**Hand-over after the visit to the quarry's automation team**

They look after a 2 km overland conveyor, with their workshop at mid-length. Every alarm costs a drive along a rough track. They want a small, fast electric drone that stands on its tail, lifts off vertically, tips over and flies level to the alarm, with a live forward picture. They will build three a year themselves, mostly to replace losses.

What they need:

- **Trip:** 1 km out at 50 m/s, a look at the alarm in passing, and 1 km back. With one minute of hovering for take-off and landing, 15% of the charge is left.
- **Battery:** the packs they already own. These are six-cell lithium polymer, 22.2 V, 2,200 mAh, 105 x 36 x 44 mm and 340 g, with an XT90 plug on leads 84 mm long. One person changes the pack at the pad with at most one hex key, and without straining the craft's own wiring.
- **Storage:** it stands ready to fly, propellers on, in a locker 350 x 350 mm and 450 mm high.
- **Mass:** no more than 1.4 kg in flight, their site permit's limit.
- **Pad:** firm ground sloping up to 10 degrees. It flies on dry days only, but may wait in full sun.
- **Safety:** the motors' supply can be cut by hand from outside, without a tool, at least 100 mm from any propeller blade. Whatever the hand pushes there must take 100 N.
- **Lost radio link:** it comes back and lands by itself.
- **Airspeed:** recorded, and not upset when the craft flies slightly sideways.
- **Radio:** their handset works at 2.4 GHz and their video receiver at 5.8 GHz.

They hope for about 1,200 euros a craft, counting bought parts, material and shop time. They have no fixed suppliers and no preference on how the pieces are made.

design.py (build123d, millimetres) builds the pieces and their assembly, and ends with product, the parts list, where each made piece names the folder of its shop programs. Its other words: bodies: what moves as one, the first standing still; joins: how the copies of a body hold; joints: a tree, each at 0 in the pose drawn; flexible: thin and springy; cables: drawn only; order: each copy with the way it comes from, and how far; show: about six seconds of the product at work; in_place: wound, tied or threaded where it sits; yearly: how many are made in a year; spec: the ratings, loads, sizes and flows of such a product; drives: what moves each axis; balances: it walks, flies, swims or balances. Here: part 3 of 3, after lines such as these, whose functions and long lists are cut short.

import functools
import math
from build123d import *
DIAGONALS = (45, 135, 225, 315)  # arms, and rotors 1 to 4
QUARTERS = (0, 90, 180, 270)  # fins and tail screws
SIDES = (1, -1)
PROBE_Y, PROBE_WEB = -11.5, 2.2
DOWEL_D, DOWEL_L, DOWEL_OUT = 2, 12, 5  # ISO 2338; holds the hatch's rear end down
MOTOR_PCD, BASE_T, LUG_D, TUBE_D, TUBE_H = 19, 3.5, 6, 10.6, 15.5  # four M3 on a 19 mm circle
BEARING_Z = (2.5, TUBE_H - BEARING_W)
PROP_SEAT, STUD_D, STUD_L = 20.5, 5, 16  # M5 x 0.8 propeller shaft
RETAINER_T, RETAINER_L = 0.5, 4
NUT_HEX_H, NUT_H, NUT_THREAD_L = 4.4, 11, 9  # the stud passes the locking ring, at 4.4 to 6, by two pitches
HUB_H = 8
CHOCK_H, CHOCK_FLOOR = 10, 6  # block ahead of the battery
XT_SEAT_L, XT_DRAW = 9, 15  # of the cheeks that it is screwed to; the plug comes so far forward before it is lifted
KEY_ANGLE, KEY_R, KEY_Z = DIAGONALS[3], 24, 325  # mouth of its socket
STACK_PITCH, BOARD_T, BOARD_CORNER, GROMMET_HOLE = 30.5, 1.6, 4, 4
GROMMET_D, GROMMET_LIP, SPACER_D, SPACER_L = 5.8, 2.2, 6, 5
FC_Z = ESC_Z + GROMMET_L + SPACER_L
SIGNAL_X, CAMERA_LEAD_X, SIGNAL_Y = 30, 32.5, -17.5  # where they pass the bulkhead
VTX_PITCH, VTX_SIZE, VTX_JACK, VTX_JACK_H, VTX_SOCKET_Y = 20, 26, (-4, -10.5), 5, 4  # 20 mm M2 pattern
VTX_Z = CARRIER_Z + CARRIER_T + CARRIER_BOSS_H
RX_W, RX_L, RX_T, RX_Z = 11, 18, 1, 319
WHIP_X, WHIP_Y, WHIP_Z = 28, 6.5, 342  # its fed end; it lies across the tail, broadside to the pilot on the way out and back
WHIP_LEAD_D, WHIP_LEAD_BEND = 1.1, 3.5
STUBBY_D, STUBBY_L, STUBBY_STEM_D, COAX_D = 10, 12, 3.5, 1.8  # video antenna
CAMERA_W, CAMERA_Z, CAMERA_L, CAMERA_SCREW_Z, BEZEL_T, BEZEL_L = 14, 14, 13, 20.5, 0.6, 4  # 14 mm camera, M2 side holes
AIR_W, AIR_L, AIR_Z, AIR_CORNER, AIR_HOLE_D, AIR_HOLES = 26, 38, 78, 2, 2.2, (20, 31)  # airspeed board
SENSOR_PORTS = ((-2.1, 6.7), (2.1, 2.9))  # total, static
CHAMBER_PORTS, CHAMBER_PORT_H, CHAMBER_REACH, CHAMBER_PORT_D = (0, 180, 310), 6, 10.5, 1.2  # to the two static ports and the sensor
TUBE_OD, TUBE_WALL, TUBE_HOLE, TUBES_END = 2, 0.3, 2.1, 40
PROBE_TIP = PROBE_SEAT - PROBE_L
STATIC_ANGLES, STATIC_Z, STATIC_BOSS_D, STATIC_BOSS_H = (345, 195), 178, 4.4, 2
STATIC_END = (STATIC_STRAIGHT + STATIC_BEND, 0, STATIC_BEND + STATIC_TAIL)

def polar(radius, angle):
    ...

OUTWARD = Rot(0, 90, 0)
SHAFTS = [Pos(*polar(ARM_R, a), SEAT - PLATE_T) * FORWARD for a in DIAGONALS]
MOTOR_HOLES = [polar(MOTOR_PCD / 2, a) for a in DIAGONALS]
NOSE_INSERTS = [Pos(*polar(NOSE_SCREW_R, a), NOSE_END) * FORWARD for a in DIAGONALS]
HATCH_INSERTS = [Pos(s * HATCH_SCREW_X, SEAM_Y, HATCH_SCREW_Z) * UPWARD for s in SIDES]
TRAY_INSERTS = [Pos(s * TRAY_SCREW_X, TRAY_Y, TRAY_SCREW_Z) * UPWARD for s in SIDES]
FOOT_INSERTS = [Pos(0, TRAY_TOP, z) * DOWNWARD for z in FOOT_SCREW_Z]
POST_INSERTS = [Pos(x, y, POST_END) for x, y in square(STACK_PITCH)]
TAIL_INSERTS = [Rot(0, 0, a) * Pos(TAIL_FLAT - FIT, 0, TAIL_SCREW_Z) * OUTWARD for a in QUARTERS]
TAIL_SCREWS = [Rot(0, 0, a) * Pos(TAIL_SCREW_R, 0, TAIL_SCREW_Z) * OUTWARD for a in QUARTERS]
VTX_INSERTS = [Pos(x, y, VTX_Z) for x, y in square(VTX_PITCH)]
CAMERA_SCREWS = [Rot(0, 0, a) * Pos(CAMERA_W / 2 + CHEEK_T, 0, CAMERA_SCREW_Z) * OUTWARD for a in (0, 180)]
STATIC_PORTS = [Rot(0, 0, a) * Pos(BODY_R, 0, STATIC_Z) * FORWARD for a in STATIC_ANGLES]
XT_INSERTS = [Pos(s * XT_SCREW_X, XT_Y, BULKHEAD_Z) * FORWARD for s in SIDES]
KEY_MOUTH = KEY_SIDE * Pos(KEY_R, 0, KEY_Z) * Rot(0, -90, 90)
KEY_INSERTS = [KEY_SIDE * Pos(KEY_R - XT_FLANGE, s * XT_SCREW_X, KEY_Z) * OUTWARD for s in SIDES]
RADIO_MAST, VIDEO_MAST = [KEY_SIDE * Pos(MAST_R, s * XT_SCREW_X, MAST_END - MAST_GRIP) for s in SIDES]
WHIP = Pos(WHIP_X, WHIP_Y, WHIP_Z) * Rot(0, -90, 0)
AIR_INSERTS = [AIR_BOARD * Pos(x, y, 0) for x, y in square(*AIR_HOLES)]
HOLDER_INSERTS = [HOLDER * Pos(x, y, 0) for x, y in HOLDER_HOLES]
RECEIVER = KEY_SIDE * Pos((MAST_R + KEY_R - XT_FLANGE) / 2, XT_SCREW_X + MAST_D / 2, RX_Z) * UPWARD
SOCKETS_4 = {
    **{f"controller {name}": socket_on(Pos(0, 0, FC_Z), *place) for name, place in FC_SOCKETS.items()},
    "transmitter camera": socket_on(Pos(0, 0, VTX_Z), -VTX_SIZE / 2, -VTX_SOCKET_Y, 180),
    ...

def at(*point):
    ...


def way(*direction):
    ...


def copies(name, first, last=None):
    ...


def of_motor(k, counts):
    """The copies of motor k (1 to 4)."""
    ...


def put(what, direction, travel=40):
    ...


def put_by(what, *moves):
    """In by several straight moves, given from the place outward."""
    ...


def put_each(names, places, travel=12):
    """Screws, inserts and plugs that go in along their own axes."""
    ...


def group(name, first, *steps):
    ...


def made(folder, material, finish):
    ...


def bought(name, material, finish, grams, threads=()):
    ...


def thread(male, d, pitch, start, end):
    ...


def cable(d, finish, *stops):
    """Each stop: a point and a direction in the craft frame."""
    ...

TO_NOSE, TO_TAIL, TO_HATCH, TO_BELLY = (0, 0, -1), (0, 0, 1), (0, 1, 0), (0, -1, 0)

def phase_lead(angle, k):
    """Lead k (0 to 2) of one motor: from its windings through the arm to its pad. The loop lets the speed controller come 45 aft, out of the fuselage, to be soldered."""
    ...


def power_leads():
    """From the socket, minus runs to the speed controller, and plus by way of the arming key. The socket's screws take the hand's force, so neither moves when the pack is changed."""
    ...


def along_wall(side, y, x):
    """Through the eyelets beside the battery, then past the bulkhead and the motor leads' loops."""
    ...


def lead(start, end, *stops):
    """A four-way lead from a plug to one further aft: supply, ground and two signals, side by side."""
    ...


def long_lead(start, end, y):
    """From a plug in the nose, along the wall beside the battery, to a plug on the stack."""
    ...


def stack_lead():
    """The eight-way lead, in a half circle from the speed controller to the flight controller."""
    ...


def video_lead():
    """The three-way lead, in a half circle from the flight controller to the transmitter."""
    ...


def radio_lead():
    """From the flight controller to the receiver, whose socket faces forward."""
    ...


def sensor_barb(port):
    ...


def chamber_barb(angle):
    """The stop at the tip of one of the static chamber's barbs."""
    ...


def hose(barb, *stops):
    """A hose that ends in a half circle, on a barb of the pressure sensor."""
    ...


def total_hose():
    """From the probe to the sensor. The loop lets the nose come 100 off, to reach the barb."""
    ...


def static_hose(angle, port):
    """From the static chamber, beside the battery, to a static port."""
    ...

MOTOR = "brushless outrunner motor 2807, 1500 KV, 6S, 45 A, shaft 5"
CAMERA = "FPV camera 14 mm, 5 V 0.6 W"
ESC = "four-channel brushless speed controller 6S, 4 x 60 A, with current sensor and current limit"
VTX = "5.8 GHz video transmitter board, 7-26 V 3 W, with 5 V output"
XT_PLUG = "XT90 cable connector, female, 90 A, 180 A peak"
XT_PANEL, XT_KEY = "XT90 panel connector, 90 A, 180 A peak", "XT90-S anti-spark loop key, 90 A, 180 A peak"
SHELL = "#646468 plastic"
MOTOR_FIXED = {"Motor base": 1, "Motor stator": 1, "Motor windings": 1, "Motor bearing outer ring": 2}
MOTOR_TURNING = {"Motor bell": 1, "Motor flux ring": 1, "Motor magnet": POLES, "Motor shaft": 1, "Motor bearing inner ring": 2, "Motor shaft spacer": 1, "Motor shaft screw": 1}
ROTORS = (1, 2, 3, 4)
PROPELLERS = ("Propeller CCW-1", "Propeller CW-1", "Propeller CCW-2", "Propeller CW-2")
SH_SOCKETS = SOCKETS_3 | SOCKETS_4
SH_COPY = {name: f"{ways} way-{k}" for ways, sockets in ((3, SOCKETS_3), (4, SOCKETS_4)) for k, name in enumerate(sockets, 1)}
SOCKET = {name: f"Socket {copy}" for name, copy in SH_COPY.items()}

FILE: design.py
PLUG = {name: f"Plug {copy}" for name, copy in SH_COPY.items()}
FC_PORTS = [name for name in SH_SOCKETS if name.startswith("controller")]
STRAPS = copies("Battery strap", 1, 2)

INSERTS = {
    "Centre body-1": (copies("Insert M3", 1, 4) + copies("Insert M2.5", 3, 4), NOSE_INSERTS + TRAY_INSERTS),
    "Arm bulkhead-1": (copies("Insert M3", 5, 8) + copies("Insert M3", 11, 12), POST_INSERTS + XT_INSERTS),
    "Nose-1": (copies("Insert M2.5", 1, 2), HATCH_INSERTS),
    "Tail cone-1": (copies("Insert M3 short", 1, 4), TAIL_INSERTS),
    "Camera cradle-1": (copies("Insert M2.5", 5, 6) + copies("Insert M2", 1, 6), FOOT_INSERTS + AIR_INSERTS + HOLDER_INSERTS),
    "Transmitter cradle-1": (copies("Insert M2", 7, 10) + copies("Insert M3", 9, 10), VTX_INSERTS + KEY_INSERTS),
}
SOLDERED = {
    "Speed controller-1": ["Socket 8 way-1", "Capacitor-1"],
    "Flight controller-1": ["Socket 8 way-2", *[SOCKET[name] for name in FC_PORTS]],
    "Video transmitter-1": [SOCKET["transmitter"], SOCKET["transmitter camera"]],
    "Radio receiver-1": [SOCKET["radio"]],
    "Airspeed board-1": [SOCKET["airspeed"], "Pressure sensor-1"],
    "Satellite receiver-1": [SOCKET["satellite"]],
    "Camera-1": [SOCKET["camera"]],
    "Probe body-1": ["Total tube-1"],
}
BONDED = {
    "Centre body-1": ["Arm bulkhead-1", *copies("Arm", 1, 4), *copies("Hatch dowel", 1, 2), *copies("Static tube", 1, 2)],
    "Arm bulkhead-1": [*copies("Arm", 1, 4), *copies("Spar", 1, 8), "Battery stop-1", "Capacitor-1"],
    **{f"Arm-{k}": of_motor(k, {"Spar": 2, "Motor plate": 1, "Pod sleeve": 4}) for k in ROTORS},
    "Tail cone-1": copies("Fin", 1, 4),
    "Nose-1": ["Probe body-1"],
    "Tray-1": ["Battery pad-1"],
    "Battery-1": ["Lifting loop-1"],
    "Camera cradle-1": copies("Cradle dowel", 1, 2),
    "Airspeed board-1": ["Static chamber-1"],
    "Satellite holder-1": ["Satellite receiver-1"],
    "Transmitter cradle-1": ["Radio receiver-1", "Radio antenna-1", "Video antenna-1"],
    "Video transmitter-1": ["Transmitter heat sink-1"],
    "Speed controller-1": ["Controller heat sink-1"],
}


def plug_in(*names):
    return put_each([PLUG[name] for name in names], [SH_SOCKETS[name] * OUTWARD for name in names], 5)


product = {
    "name": "High-speed VTOL tail-sitter drone",
    "yearly": 3,
    "pieces": {
        "Centre body": made("centre_body", "ASA", SHELL),
        "Nose": made("nose", "ASA", SHELL),
        "Hatch": made("hatch", "ASA", SHELL),
        "Tail cone": made("tail_cone", "ASA", SHELL),
        "Arm": made("arm", "ASA", SHELL),
        "Arm bulkhead": made("arm_bulkhead", "ASA", SHELL),
        "Camera cradle": made("camera_cradle", "ASA", "black plastic"),
        "Satellite holder": made("satellite_holder", "ASA", "black plastic"),
        "Transmitter cradle": made("transmitter_cradle", "ASA", "black plastic"),
        "Battery chock": made("battery_chock", "ASA", "black plastic"),
        "Static chamber": made("static_chamber", "resin", "grey plastic"),
        "Fin": made("fin", "phenolic laminate", "#38383b plastic"),
        "Tray": made("tray", "phenolic laminate", "#38383b plastic"),
        "Motor plate": made("motor_plate", "phenolic laminate", "#38383b plastic"),
        "Battery pad": made("battery_pad", "rubber", "black rubber"),
        "Battery stop": made("battery_stop", "foam", "dark grey foam"),
        "Probe body": made("probe_body", "brass C360", "nickel"),
        "Total tube": made("total_tube", "brass C260", "nickel"),
        "Static tube": made("static_tube", "brass C260", "brass"),
        "Flight controller": made("flight_controller", "FR4", "green"),
        "Airspeed board": made("airspeed_board", "FR4", "green"),

        "Spar": bought("pultruded carbon rod 3 x 105", "carbon fibre", "black plastic", 1.1),
        "Pod sleeve": bought("aluminium round spacer M3 x 4, plain, outside 5", "aluminium", "plain aluminium", 0.13),
        "Motor base": bought(MOTOR, "aluminium 7075", "#252b28 paint", 2.7, [thread(False, 3, 0.5, (x, y, 0), (x, y, BASE_T)) for x, y in MOTOR_HOLES]),
        "Motor stator": bought(MOTOR, "silicon steel", "#39501f paint", 14.5),
        "Motor windings": bought(MOTOR, "copper", "#b4511f paint", 10),
        "Motor bearing outer ring": bought(MOTOR, "bearing steel", "steel", 0.7),
        "Motor bearing inner ring": bought(MOTOR, "bearing steel", "steel", 0.3),
        "Motor shaft": bought(MOTOR, "titanium", "steel", 2.55, [thread(True, STUD_D, 0.8, (0, 0, PROP_SEAT + HUB_H / 2), (0, 0, PROP_SEAT + STUD_L)),
                                                                  thread(False, 2.5, 0.45, (0, 0, BEARING_Z[0]), (0, 0, BEARING_Z[0] + RETAINER_L + 1))]),
        "Motor bell": bought(MOTOR, "aluminium 7075", "#2c3531 paint", 4.2),
        "Motor flux ring": bought(MOTOR, "steel", "#2c3531 paint", 7.6),
        "Motor magnet": bought(MOTOR, "neodymium N52H", "nickel", 0.5),
        "Motor shaft spacer": bought(MOTOR, "brass", "brass", 0.1),
        "Motor shaft screw": bought(MOTOR, "steel", "blackened steel", 0.3, [thread(True, 2.5, 0.45, (0, 0, 0), (0, 0, -RETAINER_L))]),
        "Propeller CCW": bought("two-blade propeller 5 x 7, anticlockwise, bore 5", "PA6-GF30", "#1d1d1e plastic", 3.6),
        "Propeller CW": bought("two-blade propeller 5 x 7, clockwise, bore 5", "PA6-GF30", "#1d1d1e plastic", 3.6),
        "Propeller nut": bought("flanged dome lock nut M5", "steel", "chrome", 2.8, [thread(False, STUD_D, 0.8, (0, 0, 0), (0, 0, NUT_THREAD_L))]),

        "Battery": bought("lithium polymer flight battery 6S, 22.2 V, 2200 mAh, 100C, with balance lead", "pouch cells", "#1a1a1c plastic", 340),
        "Battery strap": {**bought("hook-and-loop battery strap 20 x 220, with buckle", "fabric", "black fabric", 4.5), "flexible": True},
        "Lifting loop": {**bought("self-adhesive webbing tape 10 x 90", "fabric", "red fabric", 0.5), "flexible": True},
        "Battery socket": bought(XT_PANEL, "PA6", "yellow plastic", 3.5),
        "Socket pin": bought(XT_PANEL, "brass", "gold", 2.5),
        "Battery plug": bought(XT_PLUG, "PA6", "yellow plastic", 3.5),
        "Plug contact": bought(XT_PLUG, "brass", "gold", 2.5),
        "Arming socket": bought(XT_PANEL, "PA6", "yellow plastic", 3.5),
        "Arming pin": bought(XT_PANEL, "brass", "gold", 2.5),
        "Arming key": bought(XT_KEY, "PA6", "red plastic", 5),
        "Arming link": bought(XT_KEY, "brass", "gold", 5.5),
        "Speed controller": bought(ESC, "FR4", "#24272c plastic", 18),
        "Controller heat sink": bought(ESC, "aluminium", "grey anodised", 5),
        "Capacitor": bought("low-ESR electrolytic capacitor 1000 uF 35 V", "aluminium", "#15181f plastic", 4.5),
        "Stack grommet": bought("silicone damping grommet M3, for a 4 mm hole", "silicone", "blue rubber", 0.1),
        "Stack spacer": bought("aluminium round spacer M3 x 5, plain, outside 6", "aluminium", "plain aluminium", 0.27),
        "Stack standoff": bought("brass hexagon pillar M3 x 5, tapped through", "brass", "brass", 0.88, [thread(False, 3, 0.5, (0, 0, 0), (0, 0, SPACER_L))]),
        "Video transmitter": bought(VTX, "FR4", "#24272c plastic", 5),
        "Transmitter heat sink": bought(VTX, "aluminium", "grey anodised", 3),
        "Radio receiver": bought("2.4 GHz radio receiver 5 V 0.3 W", "FR4", "#24272c plastic", 1),
        "Radio antenna": bought("2.4 GHz sleeve dipole antenna 3 x 58 with U.FL lead", "PVC", "black plastic", 1.5),
        "Video antenna": bought("5.8 GHz stubby antenna with MMCX lead", "PC", "black plastic", 2),
        "Camera": bought(CAMERA, "ABS", "black plastic", 3.5, [thread(False, 2, 0.4, (s * CAMERA_W / 2, 0, CAMERA_SCREW_Z), (s * (CAMERA_W / 2 - 4), 0, CAMERA_SCREW_Z)) for s in SIDES]),
        "Camera lens": bought(CAMERA, "glass", "#08080a plastic", 0.7),
        "Camera bezel": bought(CAMERA, "aluminium", "plain aluminium", 0.5),
        "Pressure sensor": bought("differential pressure sensor XGZP6899D, 10 kPa, 3.3 V", "PBT", "black plastic", 1.5),
        "Satellite receiver": bought("GNSS receiver module 18 x 18, 5 V 0.2 W", "ceramic", "#b79b78 plastic", 5),
        "Socket 3 way": bought("JST-SH side-entry socket, 3 way", "PA6", "white plastic", 0.1),
        "Plug 3 way": bought("JST-SH plug, 3 way", "PBT", "white plastic", 0.1),
        "Socket 4 way": bought("JST-SH side-entry socket, 4 way", "PA6", "white plastic", 0.1),
        "Plug 4 way": bought("JST-SH plug, 4 way", "PBT", "white plastic", 0.1),
        "Socket 8 way": bought("JST-SH side-entry socket, 8 way", "PA6", "white plastic", 0.2),
        "Plug 8 way": bought("JST-SH plug, 8 way", "PBT", "white plastic", 0.1),

        # All screws are bought with a nylon locking patch, as liquid locker crazes ASA; they are listed plain
        "Hatch dowel": {"bought": "ISO2338 2x12"},
        "Cradle dowel": {"bought": "ISO2338 2x6"},
        "Insert M3": {"bought": "INSERT M3x5.7"},
        "Insert M3 short": {"bought": "INSERT M3x4"},
        "Insert M2.5": {"bought": "INSERT M2.5x4"},
        "Insert M2": {"bought": "INSERT M2x3"},
        "Nose screw": {"bought": "ISO4762 M3x12"},
        "Tail screw": {"bought": "ISO10642 M3x8", "finish": "blackened steel"},
        "Stack stud": {"bought": "ROD M3x38"},
        "Stack washer": {"bought": "ISO7089 M3"},
        "Stack nut": {"bought": "ISO10511 M3"},
        "Motor washer": {"bought": "ISO7089 M3"},
        "Motor screw": {"bought": "ISO7380 M3x10"},
        "Tray screw": {"bought": "ISO7380 M2.5x12"},
        "Button screw M3": {"bought": "ISO7380 M3x8"},
        "Button screw M2.5": {"bought": "ISO7380 M2.5x6"},
        "Cap screw M2": {"bought": "ISO4762 M2x5"},
    },
    "bodies": {
        "airframe": ["Centre body-1"],
        **{f"rotor {k}": [*of_motor(k, MOTOR_TURNING), PROPELLERS[k - 1], f"Propeller nut-{k}"] for k in ROTORS},
    },
    "joins": [
        *[[insert, host, "press"] for host, (inserts, _) in INSERTS.items() for insert in inserts],  # knurled, and melted in with a hot iron
        *[[part, host, "solder"] for host, parts in SOLDERED.items() for part in parts],  # soft solder
        *[[part, host, "glue"] for host, parts in BONDED.items() for part in parts],  # epoxy, but silicone at the capacitor and tape under pads, receivers and heat sinks
        # Plugs are pushed in by hand, and hold by the friction of their sprung contacts
        *[[PLUG[name], SOCKET[name], "press"] for name in SH_SOCKETS],
        *[[f"Plug 8 way-{k}", f"Socket 8 way-{k}", "press"] for k in (1, 2)],
        *[[f"Plug contact-{k}", f"Socket pin-{k}", "press"] for k in (1, 2)],
        *[["Arming link-1", f"Arming pin-{k}", "press"] for k in (1, 2)],
        *[[f"Stack stud-{k}", f"Insert M3-{4 + k}", "glue"] for k in (1, 2, 3, 4)],  # epoxy in the thread
        *[[f"Motor shaft screw-{k}", f"Motor shaft-{k}", "glue"] for k in ROTORS],  # thread locker
        *[[strap, host, "tie"] for strap in STRAPS for host in ("Battery-1", "Tray-1")],  # drawn tight and closed by hook and loop
    ],
    "joints": [{"name": f"rotor {k}", "type": "hinge", "on": "airframe", "moves": f"rotor {k}", "at": at(*shaft.position), "axis": way(*TO_NOSE)}
               for k, shaft in zip(ROTORS, SHAFTS)],
    # 1500 rpm/V gives 6.4 mN m an ampere: 24 A steady, 45 A peak
    # Hover takes 15,500 rpm, 0.05 N m and 3 N a rotor; full throttle gives 28,000 rpm, 0.17 N m and 10 N
    "drives": [{"joint": f"rotor {k}", "by": [f"Motor stator-{k}", f"Motor bell-{k}"], "rated": 0.15, "peak": 0.28, "speed": 28000 * 6, "brake": False} for k in ROTORS],
    "balances": True,
    # Rails:
    #   22.2 V, 180 A peak: battery > XT90 > 10 AWG > arming key > speed controller and capacitor. Hover takes 31 A; full throttle 106 A, for the 75 s that the pack lasts
    #   22.2 V, 0.5 A: speed controller > 8-way lead > flight controller, where it branches: 1 A fuse > 5 V converter, and 0.5 A fuse > 12 V converter
    # 12 V, 0.3 A: converter on the flight controller, current-limited > 3-way lead > video transmitter
    #   5 V, 1 A: converter on the flight controller > radio receiver, satellite receiver, airspeed board, buzzer, 3.3 V regulator
    #   3.3 V, 0.3 A: regulator, fed through diodes from the converter or USB > processor, gyroscope, log memory
    #   5 V, 0.3 A: video transmitter > camera
    # Motors 1 to 4: one channel each, limited to 45 A; three 18 AWG leads through the arm; commanded, braked and read back (rpm) by DShot on the 8-way lead.
    # Radio (UART 1), satellites (UART 6), and airspeed with barometer (I2C 1) each have a 4-way lead to the flight controller; the camera has one to the transmitter.
    # The static ports read 0.08 of the dynamic pressure low; the flight controller corrects airspeed and height by that.
    # Protection: nothing cuts the motors in flight, so the pack has no protection board, its rail no fuse and the speed controller no low-voltage cut-off.
    # The flight controller counts the charge used, warns the pilot by radio telemetry at 30% left, and lands the craft at 15%.
    # On loss of signal it flies home by satellite and lands, or, without a fix, sinks level where it is. The transmitter stays at low power until the motors are armed.
    # Stop: the radio's arming switch cuts all four channels. The hard stop is the arming key: it goes in last, and is pulled first, without a tool.
    "cables": [
        *[phase_lead(angle, k) for angle in DIAGONALS for k in range(3)],
        *power_leads(),
        *stack_lead(),
        *long_lead(SOCKETS_4["airspeed"], SOCKETS_4["controller airspeed"], 0),
        *long_lead(SOCKETS_4["satellite"], SOCKETS_4["controller satellite"], 2),
        *lead(SOCKETS_4["camera"], SOCKETS_4["transmitter camera"], ((-17, 0, 56), (-1, 0, 1)), ((-24, -1, AIR_Z), (-1, 0, 6)), *along_wall(-1, -2, CAMERA_LEAD_X),
              ((-CAMERA_LEAD_X, -10, FC_Z), TO_TAIL)),
        *video_lead(),
        *radio_lead(),
        cable(COAX_D, "black rubber", ((*VTX_JACK, VTX_Z + BOARD_T + VTX_JACK_H), TO_TAIL), (VIDEO_MAST.position, TO_TAIL)),
        cable(WHIP_LEAD_D, "black rubber", ((RECEIVER * Pos(0, -RX_L / 2, RX_T + 1)).position, TO_TAIL),
              ((WHIP_X + WHIP_LEAD_BEND, WHIP_Y, WHIP_Z - WHIP_LEAD_BEND), TO_TAIL), (WHIP.position, (-1, 0, 0))),
        # The hoses are pushed 5 onto their tubes and barbs; they are listed end to end
        total_hose(),
        *[static_hose(angle, port) for angle, port in zip(CHAMBER_PORTS, STATIC_PORTS)],
        hose(sensor_barb(SENSOR_PORTS[1]), chamber_barb(CHAMBER_PORTS[2])),
    ],
    "order": [
        {"put": ["Centre body-1"]},
        *put_each(*INSERTS["Centre body-1"]),
        put(copies("Hatch dowel", 1, 2), TO_NOSE, 12),
        *[put_by([f"Static tube-{k}"], (*polar(-12, angle), 0), (0, 0, -90)) for k, angle in enumerate(STATIC_ANGLES, 1)],
        group("bulkhead", "Arm bulkhead-1", *put_each(*INSERTS["Arm bulkhead-1"]), put(copies("Stack stud", 1, 4), TO_TAIL, 10),
              put(["Battery socket-1", *copies("Socket pin", 1, 2)], TO_NOSE, 25),  # with its two leads soldered on
              *put_each(copies("Button screw M3", 3, 4), XT_INSERTS)),
        put("@bulkhead", TO_TAIL, 90),
        # Each motor goes on its arm on the bench, where its leads are drawn through the channel from the open root end
        *[step for k, angle in zip(ROTORS, DIAGONALS) for step in (
            group(f"arm {k}", f"Arm-{k}", put(of_motor(k, {"Spar": 2}), (*polar(-1, angle), 0), 90), put(of_motor(k, {"Pod sleeve": 4}), TO_NOSE, 10),
                  put(f"Motor plate-{k}", TO_NOSE, 10), put(of_motor(k, MOTOR_FIXED | MOTOR_TURNING), TO_NOSE),
                  put(of_motor(k, {"Motor washer": 4}), TO_TAIL, 60), put(of_motor(k, {"Motor screw": 4}), TO_TAIL, 60)),
            put(f"@arm {k}", (*polar(1, angle), 0), 45))],

        group("speed controller", ["Speed controller-1", "Controller heat sink-1"], put("Socket 8 way-1", TO_TAIL, 10), put("Capacitor-1", TO_NOSE, 10),
              put(copies("Stack grommet", 1, 4), TO_TAIL, 10)),
        # Its other leads are soldered on outside. The minus lead's bare end enters its hole as the board goes home, and is soldered through the open tail
        put("@speed controller", TO_TAIL, 60),  # each layer slides on the four studs
        put(copies("Stack spacer", 1, 4), TO_TAIL),
        group("flight controller", "Flight controller-1", put(SOLDERED["Flight controller-1"], TO_TAIL, 10), put(copies("Stack grommet", 5, 8), TO_TAIL, 10)),
        put("@flight controller", TO_TAIL),
        put_by(copies("Plug 8 way", 1, 2), (0, -6, 0), (0, 0, 90)),
        put(copies("Stack standoff", 1, 4), TO_TAIL),  # run down until they touch the grommets; the nuts lock them
        *plug_in(*FC_PORTS),
        group("transmitter", ["Video transmitter-1", "Transmitter heat sink-1"], put(SOLDERED["Video transmitter-1"], TO_TAIL, 10)),
        group("radio", "Radio receiver-1", put(SOCKET["radio"], (*polar(1, KEY_ANGLE + 90), 0), 10)),
        group("transmitter cradle", "Transmitter cradle-1", *put_each(*INSERTS["Transmitter cradle-1"]), put("@transmitter", TO_TAIL, 20),
              put(copies("Cap screw M2", 5, 8), TO_TAIL, 12), put("@radio", (*polar(1, KEY_ANGLE + 90), 0)), put(["Radio antenna-1", "Video antenna-1"], TO_TAIL, 15)),
        put("@transmitter cradle", TO_TAIL),
        put(copies("Stack washer", 1, 4), TO_TAIL),
        put(copies("Stack nut", 1, 4), TO_TAIL),
        put(["Arming socket-1", *copies("Arming pin", 1, 2)], (*polar(1, KEY_ANGLE), 0), 25),
        *put_each(copies("Button screw M3", 1, 2), KEY_INSERTS),
        *plug_in("transmitter", "transmitter camera", "radio"),

        group("airspeed board", "Airspeed board-1", put(SOLDERED["Airspeed board-1"], TO_BELLY, 15), put("Static chamber-1", TO_BELLY, 15)),
        group("satellite receiver", "Satellite receiver-1", put(SOCKET["satellite"], TO_HATCH, 10)),
        group("camera", ["Camera-1", "Camera lens-1", "Camera bezel-1"], put(SOCKET["camera"], TO_HATCH, 10)),
        group("tray", "Camera cradle-1", *put_each(*INSERTS["Camera cradle-1"]), put("@camera", TO_NOSE, 25), *put_each(copies("Cap screw M2", 11, 12), CAMERA_SCREWS),
              put_by(["@airspeed board"], (0, -2, 0), (0, 0, -10), (0, -40, 0)), put(copies("Cap screw M2", 1, 4), TO_BELLY), put("Satellite holder-1", TO_HATCH, 10), put(copies("Cap screw M2", 9, 10), TO_HATCH, 12),
              put("@satellite receiver", TO_HATCH, 12), put(copies("Cradle dowel", 1, 2), TO_BELLY, 10),
              put("Tray-1", TO_BELLY, 10), put(copies("Button screw M2.5", 3, 4), TO_BELLY, 12), put("Battery pad-1", TO_HATCH, 10)),
        {"put": STRAPS, "in_place": "threaded"},  # laid open in their ways, with their ends out of the hatch; the tray slides over them
        put("@tray", TO_NOSE, 145),
        put("Battery chock-1", TO_HATCH, 70),
        put(copies("Tray screw", 1, 2), TO_HATCH, 70),
        *plug_in("airspeed", "satellite", "camera"),
        put_by(["Battery stop-1"], (0, 0, -30), (0, 70, 0)),

        group("probe", "Probe body-1", put("Total tube-1", TO_TAIL, 70)),
        group("nose", "Nose-1", *put_each(*INSERTS["Nose-1"]), put("@probe", TO_NOSE, 45)),
        put("@nose", TO_NOSE, 115),
        put(copies("Nose screw", 1, 4), TO_NOSE, 70),
        group("tail", "Tail cone-1", *put_each(*INSERTS["Tail cone-1"]), *[put(f"Fin-{k}", (*polar(1, a), 0)) for k, a in enumerate(QUARTERS, 1)]),
        put("@tail", TO_TAIL, 100),
        *put_each(copies("Tail screw", 1, 4), TAIL_SCREWS),

        put(PROPELLERS, TO_NOSE, 20),  # only while the arming key is out
        put(copies("Propeller nut", 1, 4), TO_NOSE, 15),
        group("battery", "Battery-1", put("Lifting loop-1", TO_HATCH, 25)),
        put_by(["@battery"], (0, CHOCK_H, 0), (0, 0, -10), (0, 65, 0)),
        put_by(["Battery plug-1", *copies("Plug contact", 1, 2)], (0, 0, -XT_DRAW), (0, 30, 0)),  # on the pack's leads, with one hand
        put_by(["Hatch-1"], (0, 0, -DOWEL_OUT - 1), (0, 30, 0)),
        put(copies("Button screw M2.5", 1, 2), TO_HATCH, 15),
        put(["Arming key-1", "Arming link-1"], (*polar(1, KEY_ANGLE), 0), 35),
    ],
    "show": [
        {"move": {f"rotor {k}": 360 * (-1) ** (k + 1) for k in ROTORS}, "seconds": 2},
        {"move": {f"rotor {k}": 3240 * (-1) ** (k + 1) for k in ROTORS}, "seconds": 4, "steady": True},
    ],
    "spec": {
        "grams": 1250,
        "volts": 22.2,
        "flows": [  # total pressure through the probe, and static pressure through each port, to the hoses
            {"of": "air", "bar": 0.1, "in": at(0, PROBE_Y, PROBE_TIP + 1), "out": at(0, PROBE_Y, TUBES_END - 1), "bore": 1.2},
            *[{"of": "air", "bar": 0.1, "in": at(*(port * Pos(1, 0, 0)).position), "out": at(*(port * Pos(*STATIC_END) * Pos(0, 0, -1)).position), "bore": 1.2} for port in STATIC_PORTS],
        ],
        "loads": [
            *[{"on": f"Arm-{k}", "newtons": 22, "way": way(*TO_NOSE), "at": at(*shaft.position)} for k, shaft in zip(ROTORS, SHAFTS)],  # over twice the peak thrust
            {"on": "Arming socket-1", "newtons": 100, "way": way(*polar(-1, KEY_ANGLE), 0), "at": at(*KEY_MOUTH.position)},  # a thumb that pushes the key home
        ],
    },
}
